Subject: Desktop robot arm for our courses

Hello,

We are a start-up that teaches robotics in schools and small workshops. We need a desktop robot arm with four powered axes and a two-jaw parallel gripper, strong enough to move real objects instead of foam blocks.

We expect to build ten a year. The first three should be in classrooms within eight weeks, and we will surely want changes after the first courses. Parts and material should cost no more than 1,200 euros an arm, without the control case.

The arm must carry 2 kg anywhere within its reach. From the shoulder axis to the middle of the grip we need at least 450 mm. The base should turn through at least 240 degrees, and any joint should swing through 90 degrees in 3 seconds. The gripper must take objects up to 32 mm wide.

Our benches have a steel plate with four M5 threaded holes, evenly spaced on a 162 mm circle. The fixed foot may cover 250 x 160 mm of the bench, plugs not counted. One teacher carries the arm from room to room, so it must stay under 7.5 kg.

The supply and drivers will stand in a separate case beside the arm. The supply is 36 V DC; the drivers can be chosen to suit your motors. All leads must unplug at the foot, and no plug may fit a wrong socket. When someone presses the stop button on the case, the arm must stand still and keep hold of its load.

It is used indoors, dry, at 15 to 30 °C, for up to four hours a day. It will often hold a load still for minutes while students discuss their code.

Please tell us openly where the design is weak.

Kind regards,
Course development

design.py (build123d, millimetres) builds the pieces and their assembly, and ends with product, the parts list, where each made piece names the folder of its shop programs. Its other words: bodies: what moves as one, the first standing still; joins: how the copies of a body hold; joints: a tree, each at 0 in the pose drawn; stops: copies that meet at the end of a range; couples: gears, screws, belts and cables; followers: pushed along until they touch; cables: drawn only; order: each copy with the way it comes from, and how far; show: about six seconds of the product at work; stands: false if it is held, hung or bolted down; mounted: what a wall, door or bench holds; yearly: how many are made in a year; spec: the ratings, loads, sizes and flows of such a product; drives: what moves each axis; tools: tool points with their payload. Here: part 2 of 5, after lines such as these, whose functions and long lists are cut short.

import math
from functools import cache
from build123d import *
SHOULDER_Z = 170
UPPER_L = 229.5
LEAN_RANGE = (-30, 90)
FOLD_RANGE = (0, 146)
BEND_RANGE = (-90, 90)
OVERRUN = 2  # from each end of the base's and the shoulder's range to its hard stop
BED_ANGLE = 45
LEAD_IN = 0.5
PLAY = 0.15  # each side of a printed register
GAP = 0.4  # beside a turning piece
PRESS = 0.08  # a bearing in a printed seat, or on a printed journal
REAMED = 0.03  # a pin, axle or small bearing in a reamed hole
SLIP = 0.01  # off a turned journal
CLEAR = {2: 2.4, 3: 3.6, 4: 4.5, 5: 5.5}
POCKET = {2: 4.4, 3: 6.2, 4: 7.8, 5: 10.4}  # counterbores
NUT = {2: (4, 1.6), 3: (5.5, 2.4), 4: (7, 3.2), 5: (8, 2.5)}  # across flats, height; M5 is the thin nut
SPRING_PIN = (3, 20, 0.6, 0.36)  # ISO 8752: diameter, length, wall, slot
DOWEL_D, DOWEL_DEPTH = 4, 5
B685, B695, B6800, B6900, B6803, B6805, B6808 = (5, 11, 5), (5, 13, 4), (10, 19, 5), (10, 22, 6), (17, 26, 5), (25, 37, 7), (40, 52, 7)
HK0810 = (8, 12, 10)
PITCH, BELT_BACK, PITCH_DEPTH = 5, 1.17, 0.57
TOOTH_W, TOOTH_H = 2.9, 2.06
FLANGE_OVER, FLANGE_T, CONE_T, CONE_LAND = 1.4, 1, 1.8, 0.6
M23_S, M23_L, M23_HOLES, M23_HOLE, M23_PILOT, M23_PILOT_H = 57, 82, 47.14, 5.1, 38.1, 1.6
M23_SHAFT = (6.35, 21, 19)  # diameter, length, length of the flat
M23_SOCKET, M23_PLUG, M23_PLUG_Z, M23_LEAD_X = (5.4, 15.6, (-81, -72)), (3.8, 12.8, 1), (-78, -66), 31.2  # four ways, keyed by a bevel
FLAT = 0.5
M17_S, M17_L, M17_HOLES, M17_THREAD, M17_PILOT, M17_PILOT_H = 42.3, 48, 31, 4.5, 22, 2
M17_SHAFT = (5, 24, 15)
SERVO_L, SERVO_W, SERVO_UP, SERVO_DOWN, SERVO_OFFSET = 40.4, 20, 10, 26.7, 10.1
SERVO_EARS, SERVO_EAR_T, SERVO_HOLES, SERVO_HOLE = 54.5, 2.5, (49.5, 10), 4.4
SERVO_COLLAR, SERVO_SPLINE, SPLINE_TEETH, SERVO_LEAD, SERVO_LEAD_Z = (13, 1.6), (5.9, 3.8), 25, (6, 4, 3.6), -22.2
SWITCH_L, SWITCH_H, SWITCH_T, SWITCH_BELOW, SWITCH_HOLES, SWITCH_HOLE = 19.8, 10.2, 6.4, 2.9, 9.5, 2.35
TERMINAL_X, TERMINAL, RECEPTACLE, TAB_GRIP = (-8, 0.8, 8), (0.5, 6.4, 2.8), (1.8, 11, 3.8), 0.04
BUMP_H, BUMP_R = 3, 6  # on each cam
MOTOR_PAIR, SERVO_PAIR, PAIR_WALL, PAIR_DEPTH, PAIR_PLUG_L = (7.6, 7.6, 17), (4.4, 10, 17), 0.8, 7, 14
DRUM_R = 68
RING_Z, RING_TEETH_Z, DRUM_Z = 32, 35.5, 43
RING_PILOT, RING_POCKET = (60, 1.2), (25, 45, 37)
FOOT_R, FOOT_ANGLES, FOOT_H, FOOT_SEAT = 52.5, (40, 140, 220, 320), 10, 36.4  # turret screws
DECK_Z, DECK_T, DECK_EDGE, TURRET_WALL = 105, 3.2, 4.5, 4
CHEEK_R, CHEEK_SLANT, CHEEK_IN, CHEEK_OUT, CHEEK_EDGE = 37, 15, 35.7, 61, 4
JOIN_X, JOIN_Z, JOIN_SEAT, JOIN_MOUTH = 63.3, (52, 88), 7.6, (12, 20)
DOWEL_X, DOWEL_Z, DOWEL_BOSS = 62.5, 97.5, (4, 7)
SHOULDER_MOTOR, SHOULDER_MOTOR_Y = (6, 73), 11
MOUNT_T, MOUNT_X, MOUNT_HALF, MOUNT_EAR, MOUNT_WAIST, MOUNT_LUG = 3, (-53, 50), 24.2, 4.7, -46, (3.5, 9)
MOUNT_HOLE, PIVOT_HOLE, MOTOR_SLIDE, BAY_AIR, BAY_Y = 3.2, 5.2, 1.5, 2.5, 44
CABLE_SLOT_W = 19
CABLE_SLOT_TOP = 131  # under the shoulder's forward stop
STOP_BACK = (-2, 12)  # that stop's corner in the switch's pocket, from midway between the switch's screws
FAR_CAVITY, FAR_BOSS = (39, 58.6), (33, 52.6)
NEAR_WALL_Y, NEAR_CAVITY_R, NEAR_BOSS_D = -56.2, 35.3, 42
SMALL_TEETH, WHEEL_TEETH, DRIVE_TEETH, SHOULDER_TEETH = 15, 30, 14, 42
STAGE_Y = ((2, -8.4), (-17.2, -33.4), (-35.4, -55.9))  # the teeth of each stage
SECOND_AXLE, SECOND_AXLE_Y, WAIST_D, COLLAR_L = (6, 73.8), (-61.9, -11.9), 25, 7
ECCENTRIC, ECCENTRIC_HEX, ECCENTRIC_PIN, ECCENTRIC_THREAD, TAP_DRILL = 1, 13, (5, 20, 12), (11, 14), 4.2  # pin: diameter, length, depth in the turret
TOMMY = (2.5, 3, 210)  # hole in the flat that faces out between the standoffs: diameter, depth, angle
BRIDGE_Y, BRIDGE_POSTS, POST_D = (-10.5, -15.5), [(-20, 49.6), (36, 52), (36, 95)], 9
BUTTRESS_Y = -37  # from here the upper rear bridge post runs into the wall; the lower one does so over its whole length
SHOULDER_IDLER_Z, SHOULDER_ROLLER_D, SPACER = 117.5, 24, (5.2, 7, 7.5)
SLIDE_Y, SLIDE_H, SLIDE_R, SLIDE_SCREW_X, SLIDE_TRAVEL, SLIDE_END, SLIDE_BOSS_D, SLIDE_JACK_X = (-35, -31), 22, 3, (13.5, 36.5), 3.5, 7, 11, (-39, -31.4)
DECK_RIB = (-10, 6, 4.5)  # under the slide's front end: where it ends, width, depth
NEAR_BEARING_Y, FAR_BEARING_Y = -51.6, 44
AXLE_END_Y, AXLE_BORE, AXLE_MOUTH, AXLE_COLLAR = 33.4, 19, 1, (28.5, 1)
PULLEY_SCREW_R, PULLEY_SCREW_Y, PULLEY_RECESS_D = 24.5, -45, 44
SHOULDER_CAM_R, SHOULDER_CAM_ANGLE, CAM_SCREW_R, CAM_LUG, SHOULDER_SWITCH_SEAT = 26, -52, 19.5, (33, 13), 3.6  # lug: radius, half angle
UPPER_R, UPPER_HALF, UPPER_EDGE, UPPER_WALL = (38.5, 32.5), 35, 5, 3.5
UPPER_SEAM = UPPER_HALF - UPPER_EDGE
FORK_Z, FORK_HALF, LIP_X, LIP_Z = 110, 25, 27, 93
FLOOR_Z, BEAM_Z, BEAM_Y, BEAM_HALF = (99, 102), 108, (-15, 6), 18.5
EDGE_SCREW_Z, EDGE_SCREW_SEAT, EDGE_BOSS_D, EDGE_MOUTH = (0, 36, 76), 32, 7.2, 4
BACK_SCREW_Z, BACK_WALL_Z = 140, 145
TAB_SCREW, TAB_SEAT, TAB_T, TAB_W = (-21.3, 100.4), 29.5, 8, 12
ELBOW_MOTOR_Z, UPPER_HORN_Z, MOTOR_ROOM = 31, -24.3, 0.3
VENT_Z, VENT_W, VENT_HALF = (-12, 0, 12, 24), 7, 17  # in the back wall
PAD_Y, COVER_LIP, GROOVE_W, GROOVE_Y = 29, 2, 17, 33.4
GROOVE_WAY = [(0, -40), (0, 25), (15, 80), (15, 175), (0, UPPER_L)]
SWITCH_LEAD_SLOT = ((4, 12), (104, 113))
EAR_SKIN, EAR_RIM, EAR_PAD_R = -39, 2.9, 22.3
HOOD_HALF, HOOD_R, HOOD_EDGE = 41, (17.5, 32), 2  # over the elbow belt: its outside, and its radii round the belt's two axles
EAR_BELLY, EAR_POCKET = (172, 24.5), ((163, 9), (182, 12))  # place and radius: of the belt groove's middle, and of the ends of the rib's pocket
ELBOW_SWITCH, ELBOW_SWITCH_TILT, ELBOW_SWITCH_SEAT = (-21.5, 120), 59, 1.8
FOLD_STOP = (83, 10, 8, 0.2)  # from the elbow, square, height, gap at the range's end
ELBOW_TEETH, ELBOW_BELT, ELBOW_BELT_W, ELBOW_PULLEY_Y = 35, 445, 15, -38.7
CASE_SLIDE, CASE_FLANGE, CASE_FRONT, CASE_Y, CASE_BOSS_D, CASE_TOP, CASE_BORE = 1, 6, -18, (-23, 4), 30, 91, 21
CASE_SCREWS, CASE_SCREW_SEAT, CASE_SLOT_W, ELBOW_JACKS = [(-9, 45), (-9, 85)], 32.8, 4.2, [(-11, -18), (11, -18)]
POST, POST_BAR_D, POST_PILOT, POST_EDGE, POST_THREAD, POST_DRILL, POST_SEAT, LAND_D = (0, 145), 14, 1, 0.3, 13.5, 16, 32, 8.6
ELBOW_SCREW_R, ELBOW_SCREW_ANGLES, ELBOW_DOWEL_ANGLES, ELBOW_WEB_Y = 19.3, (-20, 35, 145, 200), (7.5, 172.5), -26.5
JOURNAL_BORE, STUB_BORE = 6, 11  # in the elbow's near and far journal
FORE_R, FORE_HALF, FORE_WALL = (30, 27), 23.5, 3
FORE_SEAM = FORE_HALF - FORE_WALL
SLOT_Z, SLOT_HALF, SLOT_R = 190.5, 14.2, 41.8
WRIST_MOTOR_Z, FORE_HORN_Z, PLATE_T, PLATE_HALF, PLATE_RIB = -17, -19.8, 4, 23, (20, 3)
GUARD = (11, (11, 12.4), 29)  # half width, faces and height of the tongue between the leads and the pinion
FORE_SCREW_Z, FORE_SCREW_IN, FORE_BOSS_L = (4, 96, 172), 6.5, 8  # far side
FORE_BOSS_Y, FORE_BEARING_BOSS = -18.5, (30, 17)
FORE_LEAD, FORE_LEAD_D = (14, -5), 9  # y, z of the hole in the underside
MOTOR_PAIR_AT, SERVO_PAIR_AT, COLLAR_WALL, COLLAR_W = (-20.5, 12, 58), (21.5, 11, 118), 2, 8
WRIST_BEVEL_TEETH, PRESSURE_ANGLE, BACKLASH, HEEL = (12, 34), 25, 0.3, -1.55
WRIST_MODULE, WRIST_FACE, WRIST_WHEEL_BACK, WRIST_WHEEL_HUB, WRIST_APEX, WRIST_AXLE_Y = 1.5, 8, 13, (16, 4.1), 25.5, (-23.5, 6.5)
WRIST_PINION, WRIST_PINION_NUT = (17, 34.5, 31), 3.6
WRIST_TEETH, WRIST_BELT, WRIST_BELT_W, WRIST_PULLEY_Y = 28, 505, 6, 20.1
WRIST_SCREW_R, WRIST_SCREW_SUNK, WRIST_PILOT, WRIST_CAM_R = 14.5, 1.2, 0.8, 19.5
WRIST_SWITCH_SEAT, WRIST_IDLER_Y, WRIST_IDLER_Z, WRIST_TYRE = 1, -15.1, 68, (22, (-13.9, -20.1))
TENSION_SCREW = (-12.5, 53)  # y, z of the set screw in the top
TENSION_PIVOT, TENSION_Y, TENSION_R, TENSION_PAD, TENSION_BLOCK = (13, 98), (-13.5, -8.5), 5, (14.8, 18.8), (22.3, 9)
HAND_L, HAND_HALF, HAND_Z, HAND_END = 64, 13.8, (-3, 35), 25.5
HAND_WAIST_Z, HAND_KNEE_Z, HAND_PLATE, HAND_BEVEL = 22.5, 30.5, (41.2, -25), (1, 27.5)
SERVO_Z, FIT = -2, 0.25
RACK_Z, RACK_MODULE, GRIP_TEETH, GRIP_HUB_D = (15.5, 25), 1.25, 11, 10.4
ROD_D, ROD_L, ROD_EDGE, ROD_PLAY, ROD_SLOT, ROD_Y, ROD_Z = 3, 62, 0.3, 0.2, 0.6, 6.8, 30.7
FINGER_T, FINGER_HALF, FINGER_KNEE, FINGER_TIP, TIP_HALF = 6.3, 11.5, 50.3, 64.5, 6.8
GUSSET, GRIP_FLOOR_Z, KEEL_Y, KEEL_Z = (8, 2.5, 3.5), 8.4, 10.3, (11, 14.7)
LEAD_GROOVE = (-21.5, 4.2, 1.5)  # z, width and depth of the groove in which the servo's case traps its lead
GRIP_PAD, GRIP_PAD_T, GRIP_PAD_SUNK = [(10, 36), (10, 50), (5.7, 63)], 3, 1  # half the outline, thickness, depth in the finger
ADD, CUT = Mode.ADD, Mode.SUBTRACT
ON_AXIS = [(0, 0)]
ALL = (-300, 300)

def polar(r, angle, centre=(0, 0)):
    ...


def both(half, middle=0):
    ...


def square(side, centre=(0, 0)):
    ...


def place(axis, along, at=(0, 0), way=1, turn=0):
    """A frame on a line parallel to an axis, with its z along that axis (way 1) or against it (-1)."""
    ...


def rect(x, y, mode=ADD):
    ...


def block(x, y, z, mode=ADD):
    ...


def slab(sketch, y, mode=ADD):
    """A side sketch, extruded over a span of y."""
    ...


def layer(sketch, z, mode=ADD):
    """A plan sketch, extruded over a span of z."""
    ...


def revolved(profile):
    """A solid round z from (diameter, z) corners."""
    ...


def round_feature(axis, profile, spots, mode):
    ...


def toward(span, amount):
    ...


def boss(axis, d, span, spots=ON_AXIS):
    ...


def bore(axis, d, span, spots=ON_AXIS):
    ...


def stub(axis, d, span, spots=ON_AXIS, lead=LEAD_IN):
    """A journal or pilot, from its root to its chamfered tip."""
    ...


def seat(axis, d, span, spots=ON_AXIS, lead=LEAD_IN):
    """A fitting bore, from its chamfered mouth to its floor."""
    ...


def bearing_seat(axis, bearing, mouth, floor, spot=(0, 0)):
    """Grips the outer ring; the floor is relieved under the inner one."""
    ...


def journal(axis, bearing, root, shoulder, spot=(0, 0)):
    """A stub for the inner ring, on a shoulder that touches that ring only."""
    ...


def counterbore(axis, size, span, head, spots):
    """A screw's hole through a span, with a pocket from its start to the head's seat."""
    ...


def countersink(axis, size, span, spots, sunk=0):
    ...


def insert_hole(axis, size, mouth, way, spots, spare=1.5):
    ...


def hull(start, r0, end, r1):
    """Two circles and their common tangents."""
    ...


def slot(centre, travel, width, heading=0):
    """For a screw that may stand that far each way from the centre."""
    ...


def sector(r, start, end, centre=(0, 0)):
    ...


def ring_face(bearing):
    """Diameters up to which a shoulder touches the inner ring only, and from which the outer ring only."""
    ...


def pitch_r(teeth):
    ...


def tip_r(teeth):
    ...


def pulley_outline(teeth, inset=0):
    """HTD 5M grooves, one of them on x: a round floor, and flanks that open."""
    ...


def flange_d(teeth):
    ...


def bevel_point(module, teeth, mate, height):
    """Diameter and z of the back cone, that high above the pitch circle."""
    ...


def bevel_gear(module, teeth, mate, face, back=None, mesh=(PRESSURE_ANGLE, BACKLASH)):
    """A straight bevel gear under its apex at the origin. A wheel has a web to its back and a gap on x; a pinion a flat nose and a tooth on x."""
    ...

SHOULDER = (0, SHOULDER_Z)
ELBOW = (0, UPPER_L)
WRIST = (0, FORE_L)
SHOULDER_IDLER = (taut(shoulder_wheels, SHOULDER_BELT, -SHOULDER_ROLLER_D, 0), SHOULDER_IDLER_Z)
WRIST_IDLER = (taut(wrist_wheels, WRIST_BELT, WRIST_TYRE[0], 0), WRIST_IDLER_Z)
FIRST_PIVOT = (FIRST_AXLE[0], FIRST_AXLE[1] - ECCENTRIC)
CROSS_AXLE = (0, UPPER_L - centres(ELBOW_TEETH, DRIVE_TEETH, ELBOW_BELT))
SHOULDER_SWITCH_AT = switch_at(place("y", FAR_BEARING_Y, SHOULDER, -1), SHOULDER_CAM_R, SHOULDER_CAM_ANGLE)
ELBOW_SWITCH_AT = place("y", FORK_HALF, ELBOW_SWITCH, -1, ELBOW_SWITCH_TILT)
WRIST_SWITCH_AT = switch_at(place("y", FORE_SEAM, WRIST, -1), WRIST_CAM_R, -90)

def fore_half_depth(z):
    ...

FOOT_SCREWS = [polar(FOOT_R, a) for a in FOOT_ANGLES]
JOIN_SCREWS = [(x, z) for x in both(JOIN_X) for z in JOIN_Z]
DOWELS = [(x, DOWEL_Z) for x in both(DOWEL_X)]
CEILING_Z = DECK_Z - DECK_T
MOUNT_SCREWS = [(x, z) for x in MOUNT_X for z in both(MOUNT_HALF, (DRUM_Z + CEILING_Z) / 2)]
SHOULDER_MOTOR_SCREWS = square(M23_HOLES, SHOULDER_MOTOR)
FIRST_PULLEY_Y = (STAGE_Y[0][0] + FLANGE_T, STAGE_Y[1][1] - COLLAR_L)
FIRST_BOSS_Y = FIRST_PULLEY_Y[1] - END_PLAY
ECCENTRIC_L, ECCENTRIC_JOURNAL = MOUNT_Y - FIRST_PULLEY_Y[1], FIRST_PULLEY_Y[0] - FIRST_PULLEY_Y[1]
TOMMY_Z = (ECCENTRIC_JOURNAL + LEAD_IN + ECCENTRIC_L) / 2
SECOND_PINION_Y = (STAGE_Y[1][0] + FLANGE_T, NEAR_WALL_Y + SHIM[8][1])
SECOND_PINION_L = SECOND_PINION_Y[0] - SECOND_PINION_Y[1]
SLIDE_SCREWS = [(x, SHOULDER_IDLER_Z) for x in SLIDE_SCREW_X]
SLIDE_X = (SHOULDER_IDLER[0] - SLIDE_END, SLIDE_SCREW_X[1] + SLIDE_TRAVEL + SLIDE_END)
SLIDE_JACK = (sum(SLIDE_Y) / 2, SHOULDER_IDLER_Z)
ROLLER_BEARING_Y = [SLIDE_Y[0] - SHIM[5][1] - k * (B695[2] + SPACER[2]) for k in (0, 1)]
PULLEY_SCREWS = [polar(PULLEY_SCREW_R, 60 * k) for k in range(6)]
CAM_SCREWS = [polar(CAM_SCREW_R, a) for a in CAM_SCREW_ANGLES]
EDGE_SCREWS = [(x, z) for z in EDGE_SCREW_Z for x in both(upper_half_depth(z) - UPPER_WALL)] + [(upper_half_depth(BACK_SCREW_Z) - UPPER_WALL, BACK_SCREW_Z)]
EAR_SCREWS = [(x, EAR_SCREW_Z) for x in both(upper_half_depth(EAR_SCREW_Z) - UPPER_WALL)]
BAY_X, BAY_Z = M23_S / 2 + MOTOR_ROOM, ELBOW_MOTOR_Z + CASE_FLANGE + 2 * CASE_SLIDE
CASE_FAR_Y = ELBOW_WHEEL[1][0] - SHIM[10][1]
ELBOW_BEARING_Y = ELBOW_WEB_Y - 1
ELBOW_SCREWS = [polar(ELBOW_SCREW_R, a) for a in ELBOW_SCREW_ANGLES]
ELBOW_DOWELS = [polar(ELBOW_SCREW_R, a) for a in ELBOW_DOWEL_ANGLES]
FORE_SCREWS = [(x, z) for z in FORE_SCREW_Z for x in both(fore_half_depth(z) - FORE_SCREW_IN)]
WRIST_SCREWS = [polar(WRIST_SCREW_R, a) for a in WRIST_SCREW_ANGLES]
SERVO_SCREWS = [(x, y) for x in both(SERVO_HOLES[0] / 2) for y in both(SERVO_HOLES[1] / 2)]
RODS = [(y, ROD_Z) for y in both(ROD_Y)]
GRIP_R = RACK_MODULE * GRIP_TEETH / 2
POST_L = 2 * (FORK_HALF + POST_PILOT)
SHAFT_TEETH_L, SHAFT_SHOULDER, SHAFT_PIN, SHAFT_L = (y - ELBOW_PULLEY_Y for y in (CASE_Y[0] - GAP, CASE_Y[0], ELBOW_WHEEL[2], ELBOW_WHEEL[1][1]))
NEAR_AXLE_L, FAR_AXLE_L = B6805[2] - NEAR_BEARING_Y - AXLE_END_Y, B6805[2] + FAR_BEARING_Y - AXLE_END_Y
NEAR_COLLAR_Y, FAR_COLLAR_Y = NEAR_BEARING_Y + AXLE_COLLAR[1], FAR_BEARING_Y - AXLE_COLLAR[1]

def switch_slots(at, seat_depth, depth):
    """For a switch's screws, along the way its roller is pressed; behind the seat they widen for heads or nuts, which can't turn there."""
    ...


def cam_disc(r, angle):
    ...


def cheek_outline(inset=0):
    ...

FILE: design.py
@cache
def turret_skin(hand):
    """The solid outside of one turret half: hand 1 is the far one, -1 the near one."""
    with BuildPart() as barrel:
        slab(cheek_outline(), both(DRUM_R + 1))
        Cylinder(DRUM_R, 4 * SHOULDER_Z, mode=Mode.INTERSECT)
        fillet([e for e in barrel.edges() if e.center().Z > DECK_Z and e.geom_type != GeomType.LINE], CHEEK_EDGE)
    with BuildPart() as cheek:
        slab(cheek_outline(), (hand * CHEEK_IN, hand * CHEEK_OUT))
        fillet([e for face in cheek.faces().filter_by(Axis.Y) for e in face.edges() if e.center().Z > DECK_Z], CHEEK_EDGE)
        add(barrel.part, mode=Mode.INTERSECT)
    with BuildPart() as skin:
        boss("z", 2 * DRUM_R, (DRUM_Z, DECK_Z))
        fillet(skin.edges().sort_by(Axis.Z)[-1], DECK_EDGE)
        block(ALL, (0, -hand * ALL[1]), ALL, CUT)  # the seam between the halves lets the arm in
        add(cheek.part)
        inner, outer, top = 2 * (RING_PILOT[0] - 2 * PLAY), 2 * (DRUM_R - TURRET_WALL + PLAY), DRUM_Z + RING_PILOT[1] + 2 * PLAY
        add(revolved([(inner, DRUM_Z), (outer, DRUM_Z), (outer, top), (inner, top)]), mode=CUT)  # for the ring's pilot
    return skin.part


def turret_fixings(room, hand):
    """Takes the bosses for screws and dowels out of the room inside a turret half."""
    r, length = DOWEL_BOSS
    with BuildPart() as rest:
        add(room)
        bore("y", 10, (0, hand * DRUM_R), JOIN_SCREWS)
        for way in (1, -1):
            block((way * (DOWEL_X - r), way * DRUM_R), (0, hand * length), (JOIN_Z[1], CEILING_Z), CUT)
        for angle in FOOT_ANGLES:
            layer(hull(polar(FOOT_R, angle), 5, polar(DRUM_R, angle), 8), (DRUM_Z, DRUM_Z + FOOT_H), CUT)
    return rest.part


def make_near_turret():
    """Carries the whole shoulder drive, so that its belts are laid and tensioned before the far half goes on."""
    (lug_r, lug_l), (pin_d, _, pin_depth), (jack_y, jack_z), (rib_x, rib_w, rib_h) = MOUNT_LUG, ECCENTRIC_PIN, SLIDE_JACK, DECK_RIB
    open_y = (SLIDE_Y[0] + GAP, NEAR_WALL_Y)
    with BuildPart() as room:
        boss("z", 2 * (DRUM_R - TURRET_WALL), (DRUM_Z, CEILING_Z))
        block(ALL, (NEAR_WALL_Y, ALL[0]), ALL, CUT)
        slab(hull(SHOULDER, NEAR_CAVITY_R, SECOND_AXLE, 22), open_y, ADD)  # the last belt fills the cheek, whose inner face is open
        slab(slot(SHOULDER_IDLER, SLIDE_TRAVEL, SHOULDER_ROLLER_D + 2 * GAP), open_y, ADD)
        boss("y", 2 * CHEEK_R - 1.6, (0, -CHEEK_IN - 1.8), [SHOULDER])  # blunts the rim behind the arm
        boss("y", WAIST_D + 2 * (ECCENTRIC + GAP), (0, FIRST_BOSS_Y - LEAD_IN), [FIRST_PIVOT])
        bore("y", NEAR_BOSS_D, (NEAR_BEARING_Y, NEAR_WALL_Y), [SHOULDER])
        bore("y", ring_face(B6800)[0], (FIRST_BOSS_Y, NEAR_WALL_Y), [FIRST_PIVOT])
        slab(hull(FIRST_PIVOT, 8, (-DRUM_R, FIRST_PIVOT[1]), 8), (FIRST_BOSS_Y - LEAD_IN, NEAR_WALL_Y), CUT)
        block((-DRUM_R, rib_x), (open_y[0], open_y[0] + rib_w), (CEILING_Z - rib_h, CEILING_Z), CUT)
        for x, z in BRIDGE_POSTS:
            web_end, buttress_y = (DRUM_Z, BRIDGE_Y[1]) if z < SECOND_AXLE[1] else (CEILING_Z, BUTTRESS_Y)
            bore("y", POST_D, (BRIDGE_Y[1], NEAR_WALL_Y), [(x, z)])
            block(both(POST_D / 2, x), (BRIDGE_Y[1], NEAR_WALL_Y), (z, web_end), CUT)
            if x > 0:
                block((x, DRUM_R), (buttress_y, NEAR_WALL_Y), (z - toward((z, web_end), POST_D / 2), web_end), CUT)
        for x, z in MOUNT_SCREWS:
            slab(hull((x, z), lug_r, (math.copysign(DRUM_R, x), z), lug_r), (0, -lug_l), CUT)
    with BuildPart() as half:
        add(turret_skin(-1))
        add(turret_fixings(room.part, -1), mode=CUT)
        bearing_seat("y", B6805, NEAR_BEARING_Y, NEAR_BEARING_Y - B6805[2], SHOULDER)
        seat("y", pin_d - REAMED, (FIRST_BOSS_Y, FIRST_BOSS_Y - pin_depth), [FIRST_PIVOT])
        seat("y", HK0810[0] - REAMED, (NEAR_WALL_Y, SECOND_AXLE_Y[0]), [SECOND_AXLE])
        boss("y", SLIDE_BOSS_D, (SLIDE_Y[0], NEAR_WALL_Y), SLIDE_SCREWS[:1])  # stands inside the belt's loop
        boss("y", SLIDE_BOSS_D, (SLIDE_Y[0], -CHEEK_IN - CHEEK_EDGE), SLIDE_SCREWS[1:])
        insert_hole("y", 4, SLIDE_Y[0], -1, SLIDE_SCREWS)
        block(SLIDE_JACK_X, (-CHEEK_IN - 2, jack_y + 4.5), (DECK_Z, jack_z + 4.5))
        bore("x", CLEAR[4], SLIDE_JACK_X, [SLIDE_JACK])
        insert_hole("x", 4, SLIDE_JACK_X[1], -1, [SLIDE_JACK], spare=0)
        insert_hole("y", 4, BRIDGE_Y[1], -1, BRIDGE_POSTS)
        insert_hole("y", 3, 0, -1, JOIN_SCREWS)
        insert_hole("y", 3, 0, -1, MOUNT_SCREWS, spare=3)
        insert_hole("z", 4, DRUM_Z, 1, FOOT_SCREWS[2:])
        seat("y", DOWEL_D - REAMED, (0, -DOWEL_DEPTH), DOWELS)
    return half.part


def make_far_turret():
    """Slides on over the shoulder motor without touching it; air comes in beside the motor and leaves by the cheek's slot."""
    (x, z), bay, (socket_h, socket_w, _) = SHOULDER_MOTOR, M23_S / 2 + BAY_AIR, M23_SOCKET
    with BuildPart() as room:
        slab(cheek_outline(TURRET_WALL), FAR_CAVITY)
        Cylinder(DRUM_R - TURRET_WALL, 4 * SHOULDER_Z, mode=Mode.INTERSECT)
        block(ALL, ALL, (SHOULDER_Z + 12, ALL[1]), CUT)
        boss("z", 2 * (DRUM_R - TURRET_WALL), (DRUM_Z, CEILING_Z - 2))
        boss("z", 2 * (DRUM_R - TURRET_WALL - 2), (DRUM_Z, CEILING_Z))
        bore("y", 2 * FAR_BOSS[0] + 4, (CHEEK_IN, FAR_BOSS[1]), [SHOULDER])
        block(both(CABLE_SLOT_W), (CHEEK_IN, FAR_BEARING_Y + SHOULDER_SWITCH_SEAT), (CABLE_SLOT_TOP, SHOULDER_Z), CUT)  # backs the forward stop
        with Locations(SHOULDER_SWITCH_AT):
            block(both(SWITCH_L / 2 + 3.5), (-7, 20), (-6, SWITCH_T), CUT)
    lug_angle, swing, pocket = CAM_LUG[1] + OVERRUN, LEAN_RANGE[1] - LEAN_RANGE[0], SWITCH_L / 2 + 0.8
    with BuildSketch() as recess:  # for the cam; its lug meets the ends of the front sector
        with Locations(SHOULDER):
            Circle(SHOULDER_CAM_R + 0.6)
        add(sector(SHOULDER_CAM_R + BUMP_H + 0.6, SHOULDER_CAM_ANGLE - 15, SHOULDER_CAM_ANGLE + swing + 15, SHOULDER))
        add(sector(CAM_LUG[0] + 0.6, SHOULDER_CAM_ANGLE + 180 - lug_angle, SHOULDER_CAM_ANGLE + 180 + swing + lug_angle, SHOULDER))
    with BuildPart() as half:
        add(turret_skin(1))
        add(turret_fixings(room.part, 1), mode=CUT)
        block(both(bay, x), (BAY_Y, ALL[1]), (DRUM_Z, CEILING_Z), CUT)
        block((x - bay - 2, x), (math.sqrt(DRUM_R**2 - (x - bay - 2) ** 2), ALL[1]), (DRUM_Z, CEILING_Z), CUT)  # blunts the bay's edge
        block((x, x + bay + socket_h), (BAY_Y, ALL[1]), both(socket_w / 2 + 1, z), CUT)  # passes the motor's socket
        block(both(CABLE_SLOT_W / 2), (CHEEK_IN, FAR_CAVITY[0]), (DECK_Z, CABLE_SLOT_TOP), CUT)
        slab(recess.sketch, (CHEEK_IN, FAR_BEARING_Y), CUT)
        with Locations(SHOULDER_SWITCH_AT):
            block(both(pocket), (-RECEPTACLE[1] - 8, STOP_BACK[1]), (0, FAR_BEARING_Y - CHEEK_IN), CUT)
            block((STOP_BACK[0], pocket), (STOP_BACK[1], 23.5), (0, FAR_BEARING_Y - CHEEK_IN), CUT)  # for the roller
        switch_slots(SHOULDER_SWITCH_AT, SHOULDER_SWITCH_SEAT, DRUM_R - FAR_BEARING_Y)
        bearing_seat("y", B6805, FAR_BEARING_Y, FAR_BEARING_Y + B6805[2], SHOULDER)
        bore("y", ring_face(B6805)[1], (FAR_BEARING_Y, FAR_BOSS[1]), [SHOULDER])
        counterbore("y", 3, (DRUM_R, 0), JOIN_SEAT, JOIN_SCREWS)
        insert_hole("z", 4, DRUM_Z, 1, FOOT_SCREWS[:2])
        seat("y", DOWEL_D + 0.2, (0, DOWEL_DEPTH + 0.6), DOWELS[:1], lead=0.3)
        slab(slot(DOWELS[1], 0.3, DOWEL_D + 0.2), (0, DOWEL_DEPTH + 0.6), CUT)
        for px, pz in JOIN_SCREWS:  # no feather edge where the pockets break out
            with BuildSketch(Plane.YZ.offset(px)):
                add(hull((JOIN_MOUTH[0], pz), 2.2, (JOIN_MOUTH[1], pz), 2.2))
            extrude(amount=math.copysign(DRUM_R, px), mode=CUT)
    return half.part


def make_shoulder_motor_plate():
    """Aluminium: it spreads the motor's heat. The motor slides in its slots to tension the first belt."""
    (left, right), (low, high) = MOUNT_X, (MOUNT_SCREWS[0][1], MOUNT_SCREWS[1][1])
    with BuildPart() as plate:
        with BuildSketch():
            with Locations(((left + right) / 2, (low + high) / 2)):
                RectangleRounded(right - left + 2 * MOUNT_EAR, high - low + 2 * MOUNT_EAR, MOUNT_EAR)
            rect((ALL[0], MOUNT_WAIST), (low + MOUNT_EAR, high - MOUNT_EAR), CUT)  # clears the seam's bosses
            add(slot(SHOULDER_MOTOR, MOTOR_SLIDE, M23_PILOT + 2 * PLAY), mode=CUT)
            for spot in SHOULDER_MOTOR_SCREWS:
                add(slot(spot, MOTOR_SLIDE, CLEAR[4]), mode=CUT)
            with Locations(*MOUNT_SCREWS):
                Circle(MOUNT_HOLE / 2, mode=CUT)
            with Locations(FIRST_PIVOT):
                Circle(PIVOT_HOLE / 2, mode=CUT)
        extrude(amount=MOUNT_T)
    return plate.part


def flanged_wheel(wheel_y):
    top = wheel_y[1] - CONE_T
    with BuildPart() as wheel:
        boss("y", flange_d(WHEEL_TEETH), (wheel_y[0] + FLANGE_T, wheel_y[0]))
        slab(pulley_outline(WHEEL_TEETH), wheel_y)
        round_feature("y", [(2 * tip_r(WHEEL_TEETH), wheel_y[1]), (flange_d(WHEEL_TEETH), top + CONE_LAND), (flange_d(WHEEL_TEETH), top)], ON_AXIS, ADD)
    return wheel.part


def make_first_pulley():
    """The first stage's wheel and the second's pinion; one bearing lies in the wheel, the other in a collar beyond the pinion."""
    (start, end), pinion_y, tips = FIRST_PULLEY_Y, STAGE_Y[1], 2 * tip_r(SMALL_TEETH)
    with BuildPart() as pulley:
        add(flanged_wheel(STAGE_Y[0]))
        boss("y", WAIST_D, (STAGE_Y[0][1] - CONE_T, pinion_y[0]))
        slab(pulley_outline(SMALL_TEETH), pinion_y)
        round_feature("y", [(tips, pinion_y[1]), (WAIST_D, pinion_y[1] - (WAIST_D - tips) / 2), (WAIST_D, end)], ON_AXIS, ADD)
        bearing_seat("y", B6800, start, start - B6800[2])
        bearing_seat("y", B6800, end, end + B6800[2])
        bore("y", B6800[0] + 1, FIRST_PULLEY_Y)
    return pulley.part


def make_eccentric_axle():
    """Turned about the dowel and the screw in its ends, by a 2 mm key in its tommy hole, it tensions the second belt; the screw then clamps it."""
    d, (pin_d, pin_l, pin_depth), (thread_l, drill_l), (tommy_d, tommy_l, tommy_angle) = B6800[0] - SLIP, ECCENTRIC_PIN, ECCENTRIC_THREAD, TOMMY
    pivot, head = [(0, ECCENTRIC)], ECCENTRIC_JOURNAL + LEAD_IN
    with BuildPart() as axle:
        with BuildSketch(Plane.XY.offset(head)):
            RegularPolygon(ECCENTRIC_HEX / 2, 6, major_radius=False)
        extrude(amount=ECCENTRIC_L - head)
        boss("z", ring_face(B6800)[0], (ECCENTRIC_JOURNAL, head))
        stub("z", d, (ECCENTRIC_JOURNAL, 0), lead=0.3)
        bore("z", pin_d + REAMED, (0, pin_l - pin_depth + 1), pivot)
        round_feature("z", [(5, ECCENTRIC_L), (5, ECCENTRIC_L - thread_l), (TAP_DRILL, ECCENTRIC_L - thread_l), (TAP_DRILL, ECCENTRIC_L - drill_l)], pivot, CUT)
        with Locations(Rot(0, 0, tommy_angle) * place("x", ECCENTRIC_HEX / 2, (0, TOMMY_Z))):
            Hole(tommy_d / 2, tommy_l)
    return axle.part


def make_second_pulley():
    """Pressed onto the teeth of its pinion, flush with the end."""
    with BuildPart() as pulley:
        add(flanged_wheel(STAGE_Y[1]))
        slab(pulley_outline(DRIVE_TEETH, REAMED), (SECOND_PINION_Y[0], STAGE_Y[2][0]), CUT)
    return pulley.part


def make_second_pinion():
    """Cut from aluminium pulley bar: printed teeth this small would creep under the arm's weight."""
    with BuildPart() as pinion:
        layer(pulley_outline(DRIVE_TEETH), (0, SECOND_PINION_L))
        for span in ((0, SECOND_PINION_L), (SECOND_PINION_L, 0)):
            seat("z", HK0810[1] - REAMED, span)  # R6, as a drawn cup needs in aluminium
    return pinion.part


def make_idler_slide():
    """Carries the last belt's idler. Its lower edge rests on the deck, a jack screw pushes its front end, and two screws clamp it."""
    with BuildPart() as slide:
        with BuildSketch():
            with Locations((sum(SLIDE_X) / 2, DECK_Z + SLIDE_H / 2)):
                RectangleRounded(SLIDE_X[1] - SLIDE_X[0], SLIDE_H, SLIDE_R)
            for spot in SLIDE_SCREWS:
                add(slot(spot, SLIDE_TRAVEL, CLEAR[4]), mode=CUT)
            with Locations(SHOULDER_IDLER):
                Circle(B695[0] / 2, mode=CUT)
        extrude(amount=SLIDE_Y[1] - SLIDE_Y[0])
    return slide.part


def make_shoulder_roller():
    (start, end), (first, second) = STAGE_Y[2], ROLLER_BEARING_Y
    with BuildPart() as roller:
        boss("y", SHOULDER_ROLLER_D, STAGE_Y[2])
        seat("y", B695[1] - PRESS, (start, first - B695[2]))
        seat("y", B695[1] - PRESS, (end, second))
        for floor, way in ((first - B695[2], -1), (second, 1)):
            bore("y", ring_face(B695)[1], (floor, floor + way * LEAD_IN))
        bore("y", SPACER[1] + 0.6, STAGE_Y[2])  # keeps the spacer in line
    return roller.part


def make_bearing_spacer():
    inside, outside, length = SPACER
    return tube(inside, outside, (0, length))


def make_axle_bridge():
    with BuildPart() as bridge:
        with BuildSketch() as spider:
            for post in BRIDGE_POSTS:
                add(hull(SECOND_AXLE, 10, post, 6.2))
        slab(spider.sketch, BRIDGE_Y)
        seat("y", HK0810[0] + 0.1, (BRIDGE_Y[1], SECOND_AXLE_Y[1] + GAP), [SECOND_AXLE], lead=0.3)  # blind: the axle can't creep into the motor's shaft
        countersink("y", 4, BRIDGE_Y, BRIDGE_POSTS)
    return bridge.part


# ================================================================ upper arm
def make_shoulder_pulley():
    """The arm's side is its flange."""
    end = STAGE_Y[2][1]
    with BuildPart() as pulley:
        slab(pulley_outline(SHOULDER_TEETH), (-UPPER_HALF, end))
        bore("y", PULLEY_RECESS_D, (end, NEAR_COLLAR_Y))
        seat("y", B6805[0] - REAMED, (NEAR_COLLAR_Y, -UPPER_HALF))
        counterbore("y", 4, (end, -UPPER_HALF), PULLEY_SCREW_Y, PULLEY_SCREWS)
    return pulley.part


def make_shoulder_cam():
    home = SHOULDER_CAM_ANGLE - LEAN_RANGE[0]
    with BuildPart() as cam:
        with BuildSketch() as outline:
            add(cam_disc(SHOULDER_CAM_R, home))
            add(sector(CAM_LUG[0], home + 180 - CAM_LUG[1], home + 180 + CAM_LUG[1]))  # the stop lug; its flanks land flat
        slab(outline.sketch, (UPPER_HALF, FAR_COLLAR_Y))
        seat("y", B6805[0] - REAMED, (FAR_COLLAR_Y, UPPER_HALF))
        countersink("y", 4, (FAR_COLLAR_Y, UPPER_HALF), CAM_SCREWS)
    return cam.part


def shoulder_axle(length):
    """A hollow stub with a collar: the journal for a 6805 at z = 0, then the part that is pressed into the arm."""
    d, (collar, thick), start = B6805[0], AXLE_COLLAR, B6805[2]
    outside = [(d - 2 * LEAD_IN, 0), (d, LEAD_IN), (d, start), (collar, start), (collar, start + thick), (d, start + thick), (d, length - LEAD_IN), (d - 2 * LEAD_IN, length)]
    inside = [(AXLE_BORE + 2 * AXLE_MOUTH, length), (AXLE_BORE, length - AXLE_MOUTH), (AXLE_BORE, AXLE_MOUTH), (AXLE_BORE + 2 * AXLE_MOUTH, 0)]
    return revolved(outside + inside)


def make_near_axle():
    return shoulder_axle(NEAR_AXLE_L)


def make_far_axle():
    return shoulder_axle(FAR_AXLE_L)


def on_the_diagonal(part):
    """The links are longer than the printer's bed is wide, and lie across it from corner to corner."""
    with BuildPart() as laid:
        with Locations(Rot(0, BED_ANGLE, 0)):
            add(part)
    return laid.part


def link_skin(outline, half, edge):
    with BuildPart() as skin:
        slab(outline, both(half))
        fillet([e for face in skin.faces().filter_by(Axis.Y) for e in face.edges()], edge)
    return skin.part


def upper_outline(inset=0):
    return hull((0, 0), UPPER_R[0] - inset, ELBOW, UPPER_R[1] - inset)


def gear_room(inset=0):
    with BuildSketch() as room:
        add(upper_outline(UPPER_WALL + inset))
        rect((ALL[0], BAY_X - inset), (BAY_Z + inset, LIP_Z - inset), Mode.INTERSECT)
        with Locations(*EDGE_SCREWS):
            Circle(EDGE_BOSS_D / 2 + inset, mode=CUT)
    return room.sketch


def make_upper_arm():
    with BuildPart() as body:
        slab(upper_outline(), both(UPPER_SEAM))
        block((ALL[0], LIP_X), (ALL[0], FORK_HALF), (FORK_Z, ALL[1]), CUT)
        block(ALL, (ALL[0], FORK_HALF), (BACK_WALL_Z, ALL[1]), CUT)
        block(both(BAY_X), ALL, (ALL[0], BAY_Z), CUT)
        block(ALL, ALL, (ALL[0], UPPER_HORN_Z), CUT)  # no knife edge beside the motor
        slab(gear_room(), (-UPPER_SEAM, FORK_HALF), CUT)
        block(both(LIP_X), (-UPPER_SEAM, FORK_HALF), (LIP_Z, FORK_Z), CUT)
        for z in VENT_Z:
            block((BAY_X, ALL[1]), both(VENT_HALF), both(VENT_W / 2, z), CUT)
        (low, high), (near, far) = FLOOR_Z, BEAM_Y
        with BuildSketch(Plane.YZ):  # the floor thickens to a beam, against which the gear case is jacked
            Polygon((near, low), (FORK_HALF, low), (FORK_HALF, high), (far + BEAM_Z - high, high), (far, BEAM_Z), (near, BEAM_Z), align=None)
        extrude(amount=LIP_X, both=True)
        block(both(BEAM_HALF), (CASE_Y[0], near), (low, BEAM_Z))
        bore("z", 5, (low, BEAM_Z), ELBOW_JACKS)  # for the key
        for spot in CASE_SCREWS:
            for width, x in ((CASE_SLOT_W, BAY_X), (POCKET[4] + GAP, CASE_SCREW_SEAT)):
                extrude(Plane.YZ.offset(x) * slot(spot, CASE_SLIDE, width, 90), amount=UPPER_R[0] - x, dir=(1, 0, 0), mode=CUT)
        bore("y", POST_BAR_D + 0.1, (FORK_HALF, FORK_HALF + POST_PILOT), [POST])
        bore("y", CLEAR[5], (FORK_HALF, UPPER_SEAM), [POST])
        journal("y", B6803, FORK_HALF, FORE_HALF, ELBOW)
        seat("y", STUB_BORE, (UPPER_SEAM, 0), [ELBOW], lead=3)
        for hand in (1, -1):
            insert_hole("y", 3, hand * UPPER_SEAM, -hand, EDGE_SCREWS)
            counterbore("x", 5, (hand * UPPER_R[0], hand * LIP_X), hand * TAB_SEAT, [TAB_SCREW])
        insert_hole("y", 3, UPPER_SEAM, -1, EAR_SCREWS)
        switch_slots(ELBOW_SWITCH_AT, ELBOW_SWITCH_SEAT, UPPER_SEAM - FORK_HALF)
        along, size, high, gap = FOLD_STOP  # the folded forearm lands here before its switch bottoms
        with Locations(turned(ELBOW, FOLD_RANGE[1]) * Pos(-fore_half_depth(along) - gap, 0, along)):
            block((-size, 0), (FORK_HALF - high, FORK_HALF), both(size / 2))
        block(SWITCH_LEAD_SLOT[0], (FORK_HALF, UPPER_SEAM), SWITCH_LEAD_SLOT[1], CUT)
    return on_the_diagonal(body.part)


def upper_cover(hand, screws):
    """What both covers share: the rounded plate, a pad that keys into the motor's bay, and the edge screws."""
    with BuildSketch() as pad:
        add(upper_outline(1))
        rect(both(BAY_X - PLAY), (ALL[0], BAY_Z - PLAY), Mode.INTERSECT)
    with BuildPart() as cover:
        add(link_skin(upper_outline(), UPPER_HALF, UPPER_EDGE))
        block(ALL, (hand * UPPER_SEAM, -hand * ALL[1]), ALL, CUT)
        slab(pad.sketch, (hand * UPPER_SEAM, hand * PAD_Y))
        counterbore("y", 3, (hand * UPPER_HALF, hand * UPPER_SEAM), hand * EDGE_SCREW_SEAT, screws)
        for x, z in screws:  # no feather edge where the pockets break out
            block((x, x + math.copysign(UPPER_EDGE, x)), (hand * EDGE_SCREW_SEAT, hand * UPPER_HALF), both(EDGE_MOUTH / 2, z), CUT)
        seat("y", B6805[0] + 0.1, (hand * UPPER_HALF, hand * (AXLE_END_Y - GAP)), lead=0.3)
    return cover.part

def make_near_cover():
    """Its ear is the fork's near side, grooved for the elbow belt; the elbow's bearing sits in a pad inside the pulley's rim."""
    (tab_y, tab_z), pocket, groove = TAB_SCREW, UPPER_R[1] - EAR_RIM, (-FORK_HALF, EAR_SKIN)
    outside, inside = BELT_BACK + CASE_SLIDE + GAP, PITCH_DEPTH + TOOTH_H + 1
    with BuildSketch() as ear:
        add(upper_outline())
        rect(ALL, (FORK_Z + PLAY, ALL[1]), Mode.INTERSECT)
        rect((LIP_X - PLAY, ALL[1]), (FORK_Z, BACK_WALL_Z + PLAY), CUT)
    with BuildSketch() as rib:  # between the belt's two runs
        add(hull(CROSS_AXLE, pitch_r(DRIVE_TEETH) - inside, ELBOW, pitch_r(ELBOW_TEETH) - inside))
        rect(ALL, (CROSS_AXLE[1] + pitch_r(DRIVE_TEETH) + outside, UPPER_L - pocket), Mode.INTERSECT)
        (low, low_r), (high, high_r) = EAR_POCKET
        add(hull((0, low), low_r, (0, high), high_r), mode=CUT)
    with BuildPart() as hood:  # the belt is wider than the fork's side is thick
        add(link_skin(hull(CROSS_AXLE, HOOD_R[0], ELBOW, HOOD_R[1]), HOOD_HALF, HOOD_EDGE))
        block(ALL, (-UPPER_SEAM - 1, ALL[1]), ALL, CUT)
    with BuildPart() as cover:
        add(upper_cover(-1, EDGE_SCREWS))
        add(hood.part)
        slab(ear.sketch, (-UPPER_SEAM, -FORK_HALF))
        slab(gear_room(PLAY) - gear_room(PLAY + COVER_LIP), (-UPPER_SEAM, COVER_LIP - UPPER_SEAM))
        for end, r in ((CROSS_AXLE, pitch_r(DRIVE_TEETH) + outside), (ELBOW, pocket)):  # wider between the wheels, where the belt flutters
            slab(hull(end, r, (0, EAR_BELLY[0]), EAR_BELLY[1]), groove, CUT)
        slab(rib.sketch, groove)
        boss("y", 2 * EAR_PAD_R, (EAR_SKIN, ELBOW_WEB_Y - LEAD_IN), [ELBOW])
        bearing_seat("y", B6803, ELBOW_WEB_Y - LEAD_IN, ELBOW_BEARING_Y - B6803[2], ELBOW)
        counterbore("y", 5, (-HOOD_HALF, -FORK_HALF), -POST_SEAT, [POST])
        seat("y", POST_BAR_D + 0.1, (-FORK_HALF, -FORK_HALF - POST_PILOT), [POST], lead=0.3)
        for hand in (1, -1):
            block((hand * (LIP_X - PLAY), hand * (LIP_X - TAB_T)), (-UPPER_SEAM, tab_y + TAB_W / 2), both(TAB_W / 2, tab_z))
            insert_hole("x", 5, hand * LIP_X, -hand, [TAB_SCREW])
        bore("y", 5, (-UPPER_HALF, -PAD_Y), PULLEY_SCREWS)
    return on_the_diagonal(cover.part)


def make_far_cover():
    with BuildSketch() as groove:  # for the leads, from the shoulder axle to the elbow
        for start, end in zip(GROOVE_WAY, GROOVE_WAY[1:]):
            add(hull(start, GROOVE_W / 2, end, GROOVE_W / 2))
    with BuildPart() as cover:
        add(upper_cover(1, EDGE_SCREWS + EAR_SCREWS))
        slab(groove.sketch, (PAD_Y, GROOVE_Y), CUT)
        bore("y", B6805[0] + 0.1, (PAD_Y, GROOVE_Y))
        bore("y", 5, (UPPER_HALF, PAD_Y), CAM_SCREWS)
        counterbore("y", 5, (UPPER_HALF, UPPER_SEAM), POST_SEAT, [POST])
    return on_the_diagonal(cover.part)


def make_gear_case():
    """Holds the elbow motor and both bearings of the pinion shaft, so that the bevel pair keeps its mesh when it slides."""
    flange, (near, _), axis_z = (ELBOW_MOTOR_Z, ELBOW_MOTOR_Z + CASE_FLANGE), CASE_Y, CROSS_AXLE[1]
    with BuildPart() as case:
        block(both(M23_S / 2), both(M23_S / 2), flange)
        block((CASE_FRONT, BAY_X), CASE_Y, (flange[0], CASE_TOP))
        boss("y", CASE_BOSS_D, (CASE_Y[1], CASE_FAR_Y), [CROSS_AXLE])
        seat("z", M23_PILOT + 2 * PLAY, (flange[0], flange[0] + M23_PILOT_H + GAP))
        bore("z", CASE_BORE, (flange[0], flange[0] + M23_SHAFT[1] + 1))
        bearing_seat("y", B6900, near, near + B6900[2], CROSS_AXLE)
        bearing_seat("y", B6900, CASE_FAR_Y, CASE_FAR_Y - B6900[2], CROSS_AXLE)
        bore("y", B6900[0] + 2, (near, CASE_FAR_Y), [CROSS_AXLE])
        insert_hole("z", 4, flange[0], 1, square(M23_HOLES), spare=0)
        insert_hole("x", 4, BAY_X, -1, CASE_SCREWS)
        insert_hole("z", 5, CASE_TOP, -1, ELBOW_JACKS, spare=2)
    return case.part


def make_elbow_pinion_shaft():
    """Turned from aluminium pulley bar. Its shoulder takes the bevel wheel's thrust into the near bearing."""
    with BuildPart() as shaft:
        layer(pulley_outline(DRIVE_TEETH), (0, SHAFT_TEETH_L))
        boss("z", ring_face(B6900)[0], (SHAFT_TEETH_L, SHAFT_SHOULDER))
        stub("z", B6900[0] - SLIP, (SHAFT_SHOULDER, SHAFT_L))
        bore("x", SPRING_PIN[0], ALL, [(0, SHAFT_PIN)])
    return shaft.part


def make_fork_post():
    """Ties the two sides of the fork together; tapped M5 at each end."""
    with BuildPart() as post:
        boss("z", POST_BAR_D, (0, POST_L))
        chamfer(post.edges().filter_by(GeomType.CIRCLE), POST_EDGE)
        for end, way in ((0, 1), (POST_L, -1)):
            round_feature("z", [(5, end), (5, end + way * POST_THREAD), (TAP_DRILL, end + way * POST_THREAD), (TAP_DRILL, end + way * POST_DRILL)], ON_AXIS, CUT)
    return post.part


# ================================================================ forearm
def make_elbow_pulley():
    """A cup with the elbow's near journal inside it; two dowels and four screws take its torque into the forearm."""
    with BuildPart() as pulley:
        slab(pulley_outline(ELBOW_TEETH), (-FORE_HALF, ELBOW_PULLEY_Y))
        bore("y", 2 * (EAR_PAD_R + LEAD_IN), (ELBOW_WEB_Y, ELBOW_PULLEY_Y))
        journal("y", B6803, ELBOW_WEB_Y, ELBOW_BEARING_Y)
        bore("y", JOURNAL_BORE, (-FORE_HALF, ELBOW_PULLEY_Y))
        countersink("y", 3, (ELBOW_WEB_Y, -FORE_HALF), ELBOW_SCREWS)
        seat("y", DOWEL_D + REAMED, (-FORE_HALF, ELBOW_WEB_Y), ELBOW_DOWELS, lead=0.3)
    return pulley.part


def fore_outline(inset=0):
    return hull((0, 0), FORE_R[0] - inset, WRIST, FORE_R[1] - inset)


def fore_shell():
    """The hollow forearm, with the fork for the hand and the grooves for the motor plate."""
    bay, (rib_x, rib_t) = M17_S / 2 + FIT, PLATE_RIB
    with BuildSketch() as room:
        add(fore_outline(FORE_WALL))
        for hand in (1, -1):
            rect((hand * rib_x, hand * FORE_R[0]), (ALL[0], WRIST_MOTOR_Z + PLATE_T + rib_t), CUT)
        rect(both(PLATE_HALF + PLAY), (WRIST_MOTOR_Z, WRIST_MOTOR_Z + PLATE_T + PLAY))
    with BuildPart() as shell:
        add(link_skin(fore_outline(), FORE_HALF, FORE_WALL))
        slab(room.sketch, both(FORE_SEAM), CUT)
        block(both(bay), both(bay), (ALL[0], WRIST_MOTOR_Z), CUT)
        block(ALL, both(bay), (ALL[0], FORE_HORN_Z), CUT)  # no knife edge beside the motor
        block(ALL, both(SLOT_HALF), (SLOT_Z, ALL[1]), CUT)
        bore("y", 2 * SLOT_R, both(SLOT_HALF), [WRIST])  # bevels the slot's inner edges, past which the servo's lead swings
    return shell.part


def make_forearm():
    axle, (screw_y, screw_z), (block_x, block_w) = (0, WRIST_APEX), TENSION_SCREW, TENSION_BLOCK
    with BuildPart() as body:
        add(fore_shell())
        block(ALL, (FORE_SEAM, ALL[1]), ALL, CUT)
        block(ALL, (0, ALL[1]), (SLOT_Z, ALL[1]), CUT)
        for x, z in FORE_SCREWS:  # brackets for the cover's screws
            inner, wall, foot = x - math.copysign(4, x), x + math.copysign(5, x), FORE_SEAM - FORE_BOSS_L
            with BuildSketch(Plane.XY.offset(z)):
                Polygon((wall, FORE_SEAM), (inner, FORE_SEAM), (inner, foot), (wall, foot - abs(wall - inner)), align=None)
            extrude(amount=4, both=True)
        insert_hole("y", 3, FORE_SEAM, -1, FORE_SCREWS)
        boss("y", 8, (-FORE_SEAM, FORE_BOSS_Y), ELBOW_SCREWS + ELBOW_DOWELS)
        bore("y", 4, (-FORE_HALF, FORE_BOSS_Y), ELBOW_SCREWS)
        seat("y", DOWEL_D - REAMED, (-FORE_HALF, FORE_BOSS_Y), ELBOW_DOWELS, lead=0.3)
        boss("y", LAND_D, (-FORE_SEAM, -WRIST_PULLEY_Y), [axle])
        seat("y", B685[0] - REAMED, (-WRIST_PULLEY_Y, WRIST_AXLE_Y[0]), [axle], lead=0.3)
        journal("y", B6800, -FORE_SEAM, -WRIST_PULLEY_Y, WRIST)
        boss("y", 9, (-FORE_SEAM, TENSION_Y[0]), [TENSION_PIVOT])
        insert_hole("y", 3, TENSION_Y[0], -1, [TENSION_PIVOT])
        block((block_x, FORE_R[1]), (-FORE_SEAM, screw_y + block_w / 2), both(block_w / 2, screw_z))
        bore("x", CLEAR[4], (block_x, FORE_R[0]), [TENSION_SCREW])
        insert_hole("x", 4, block_x, 1, [TENSION_SCREW], spare=0)
        bore("x", FORE_LEAD_D, (-FORE_R[0], -PLATE_RIB[0]), [FORE_LEAD])
        for (x, y, z), (wide, high, _) in ((MOTOR_PAIR_AT, MOTOR_PAIR), (SERVO_PAIR_AT, SERVO_PAIR)):  # collars for the plug pairs
            inner, wall = x - math.copysign(wide / 2 + COLLAR_WALL, x), math.copysign(fore_half_depth(z) - 1, x)
            foot, top = both(high / 2 + COLLAR_WALL, y)
            with BuildSketch(Plane.XY.offset(z)):
                Polygon((wall, top), (inner, top), (inner, foot), (wall, foot - abs(wall - inner)), align=None)
                rect(both((wide - PRESS) / 2, x), both((high - PRESS) / 2, y), CUT)
            extrude(amount=COLLAR_W)
    return on_the_diagonal(body.part)


def make_forearm_cover():
    axle, (boss_d, boss_y), hub_y = (0, WRIST_APEX), FORE_BEARING_BOSS, WRIST_WHEEL_HUB[1]
    with BuildSketch() as lip:
        add(fore_outline(FORE_WALL + PLAY))
        add(fore_outline(FORE_WALL + PLAY + COVER_LIP), mode=CUT)
        rect(ALL, (FORE_SCREW_Z[0], FORE_SCREW_Z[-1]), Mode.INTERSECT)
        for z in FORE_SCREW_Z:
            rect(ALL, both(4 + PLAY, z), CUT)
    with BuildPart() as cover:
        add(fore_shell())
        block(ALL, (ALL[0], FORE_SEAM), (ALL[0], SLOT_Z + PLAY), CUT)
        block(ALL, (ALL[0], 0), ALL, CUT)
        slab(lip.sketch, (FORE_SEAM, FORE_SEAM - COVER_LIP))
        boss("y", boss_d, (FORE_SEAM, boss_y))
        bearing_seat("y", B6803, FORE_HALF, FORE_HALF - B6803[2])
        bore("y", ring_face(B6803)[1], (FORE_HALF, boss_y))
        round_feature("y", [(14, FORE_SEAM), (LAND_D, hub_y)], [axle], ADD)
        seat("y", B685[0] + 0.1, (hub_y, WRIST_AXLE_Y[1] + LEAD_IN), [axle], lead=0.3)
        journal("y", B6800, FORE_SEAM, WRIST_PULLEY_Y, WRIST)
        countersink("y", 3, (FORE_HALF, FORE_SEAM), FORE_SCREWS)
        switch_slots(WRIST_SWITCH_AT, WRIST_SWITCH_SEAT, FORE_WALL)
    return on_the_diagonal(cover.part)


def make_motor_plate():
    with BuildPart() as plate:
        block(both(PLATE_HALF), both(FORE_SEAM - 0.05), (0, PLATE_T))
        block(both(GUARD[0]), GUARD[1], (PLATE_T, GUARD[2]))
        seat("z", M17_PILOT + 2 * PLAY, (0, PLATE_T))
        bore("z", CLEAR[3], (0, PLATE_T), square(M17_HOLES))
        bore("y", FORE_BEARING_BOSS[0] + 2 * GAP, (FORE_BEARING_BOSS[1] - GAP, FORE_SEAM), [(0, -WRIST_MOTOR_Z)])
    return plate.part


def make_wrist_pinion():
    """On the motor's D shaft, with a set screw in a nut."""
    (hub_d, back, screw), (across, thick), shaft_d = WRIST_PINION, NUT[3], M17_SHAFT[0]
    heel_d, heel_z = bevel_point(WRIST_MODULE, *WRIST_BEVEL_TEETH, HEEL * WRIST_MODULE)
    with BuildSketch() as hole:
        Circle(shaft_d / 2 + 0.05)
        rect((shaft_d / 2 - FLAT + 0.05, shaft_d), ALL, CUT)
    with BuildPart() as pinion:
        add(bevel_gear(WRIST_MODULE, *WRIST_BEVEL_TEETH, WRIST_FACE))
        round_feature("z", [(hub_d, -back), (hub_d, heel_z - (hub_d - heel_d) / 2), (heel_d, heel_z)], ON_AXIS, ADD)
        layer(hole.sketch, (-back, 0), CUT)
        bore("z", shaft_d + 0.1 + 2 * LEAD_IN, (-back, WRIST_MOTOR_Z + M17_SHAFT[1] - M17_SHAFT[2] - WRIST_APEX + LEAD_IN))
        bore("x", CLEAR[3], (0, hub_d), [(0, -screw)])
        block((WRIST_PINION_NUT - PLAY, WRIST_PINION_NUT + thick), both(across / math.sqrt(3) + PLAY), (-back, across / 2 + PLAY - screw), CUT)
    return pinion.part


def make_wrist_wheel():
    """The bevel wheel, with the belt's pinion on its back."""
    hub_d, hub_y = WRIST_WHEEL_HUB
    gear = bevel_gear(WRIST_MODULE, *WRIST_BEVEL_TEETH[::-1], WRIST_FACE, WRIST_WHEEL_BACK)
    with BuildPart() as wheel:
        with Locations(place("y", 0)):
            add(gear)
        boss("y", hub_d, (-WRIST_WHEEL_BACK, hub_y))
        slab(pulley_outline(DRIVE_TEETH), (-WRIST_WHEEL_BACK, -WRIST_PULLEY_Y))
        bearing_seat("y", B685, hub_y, hub_y - B685[2])
        bearing_seat("y", B685, -WRIST_PULLEY_Y, B685[2] - WRIST_PULLEY_Y)
        bore("y", ring_face(B685)[1], (hub_y, -WRIST_PULLEY_Y))
    return wheel.part


def make_tension_arm():
    pad = (sum(TENSION_PAD) / 2, TENSION_SCREW[1])
    with BuildPart() as arm:
        slab(hull(TENSION_PIVOT, TENSION_R, WRIST_IDLER, TENSION_R), TENSION_Y)
        slab(hull(WRIST_IDLER, TENSION_R, pad, pad[0] - TENSION_PAD[0]), TENSION_Y)
        block(TENSION_PAD, TENSION_Y, both(2.5, pad[1]))  # the set screw pushes here
        journal("y", (B695[0] + PRESS, *B695[1:]), TENSION_Y[0], WRIST_IDLER_Y, WRIST_IDLER)
        bore("y", CLEAR[3], TENSION_Y, [TENSION_PIVOT])
    return arm.part


def make_wrist_tyre():
    d, (start, end) = WRIST_TYRE
    with BuildPart() as tyre:
        boss("y", d, (start, end))
        seat("y", B695[1] - PRESS, (start, WRIST_IDLER_Y - B695[2]))
        bore("y", ring_face(B695)[1], (start, end))
    return tyre.part


# ================================================================ hand
def wrist_hub(outline, hand):
    span = (hand * WRIST_PULLEY_Y, hand * HAND_HALF)
    with BuildPart() as hub:
        slab(outline, span)
        bearing_seat("y", B6800, span[0], span[0] - hand * B6800[2])
        bore("y", ring_face(B6800)[1], span)
        countersink("y", 3, span, WRIST_SCREWS, WRIST_SCREW_SUNK)
    return hub.part


def make_wrist_pulley():
    return wrist_hub(pulley_outline(WRIST_TEETH), -1)


def make_wrist_cam():
    return wrist_hub(cam_disc(WRIST_CAM_R, -90 - BEND_RANGE[0]), 1)


def make_gripper_frame():
    end, (low, high), (plate_l, plate_z) = HAND_L / 2, HAND_Z, HAND_PLATE
    pocket, floor = SERVO_W / 2 + FIT, RACK_Z[0] - FIT
    slope = HAND_END - (HAND_KNEE_Z - HAND_WAIST_Z)
    half = [(plate_l / 2, plate_z), (plate_l / 2, low), (end, low), (end, HAND_BEVEL[1]), (end - HAND_BEVEL[0], high), (HAND_END, high), (HAND_END, HAND_KNEE_Z), (slope, HAND_WAIST_Z)]
    with BuildSketch() as outline:
        Polygon(*half, *[(-x, z) for x, z in reversed(half)], align=None)
    with BuildPart() as frame:
        slab(outline.sketch, both(HAND_HALF))
        block(ALL, both(pocket), (plate_z, SERVO_Z + SERVO_EAR_T), CUT)
        block(both(SERVO_L / 2 + FIT), both(pocket), (low, GRIP_FLOOR_Z), CUT)
        insert_hole("z", 3, SERVO_Z + SERVO_EAR_T, 1, SERVO_SCREWS)
        block(both(SERVO_COLLAR[0] / 2 + GAP, SERVO_OFFSET), both(SERVO_COLLAR[0] / 2 + GAP), (GRIP_FLOOR_Z, floor), CUT)
        block(both(HAND_END), both(FINGER_HALF + FIT), (floor, high), CUT)
        block(both(HAND_END), both(KEEL_Y + FIT), (KEEL_Z[1], floor), CUT)
        for hand in (1, -1):
            block(both(HAND_END), (hand * (GRIP_R - RACK_MODULE - FIT), hand * (KEEL_Y + FIT)), (KEEL_Z[0] - FIT, floor), CUT)  # the keels' ways
            block(ALL, (hand * (GRIP_R - RACK_MODULE - FIT), hand * (FINGER_HALF + FIT)), (floor, RACK_Z[1] + FIT), CUT)  # the racks run out through these
            stub("y", ring_face(B6800)[1] - 0.1, (hand * HAND_HALF, hand * (HAND_HALF + WRIST_PILOT)), lead=0.3)
            bore("y", 4, (hand * pocket, hand * HAND_HALF), WRIST_SCREWS)
            seat("x", ROD_D - REAMED, (hand * end, 0), RODS, lead=0.7)
        z, wide, deep = LEAD_GROOVE
        block((-wide / 2, plate_l / 2), (pocket, pocket + deep), both(wide / 2, z), CUT)
        block(both(wide / 2), (pocket, pocket + deep), (plate_z, z), CUT)
    return frame.part


def pad_outline(inset=0):
    half = [(y - inset, z) for y, z in GRIP_PAD]
    with BuildSketch() as outline:
        Polygon(*half, *[(-y, z) for y, z in reversed(half)], align=None)
    return outline.sketch
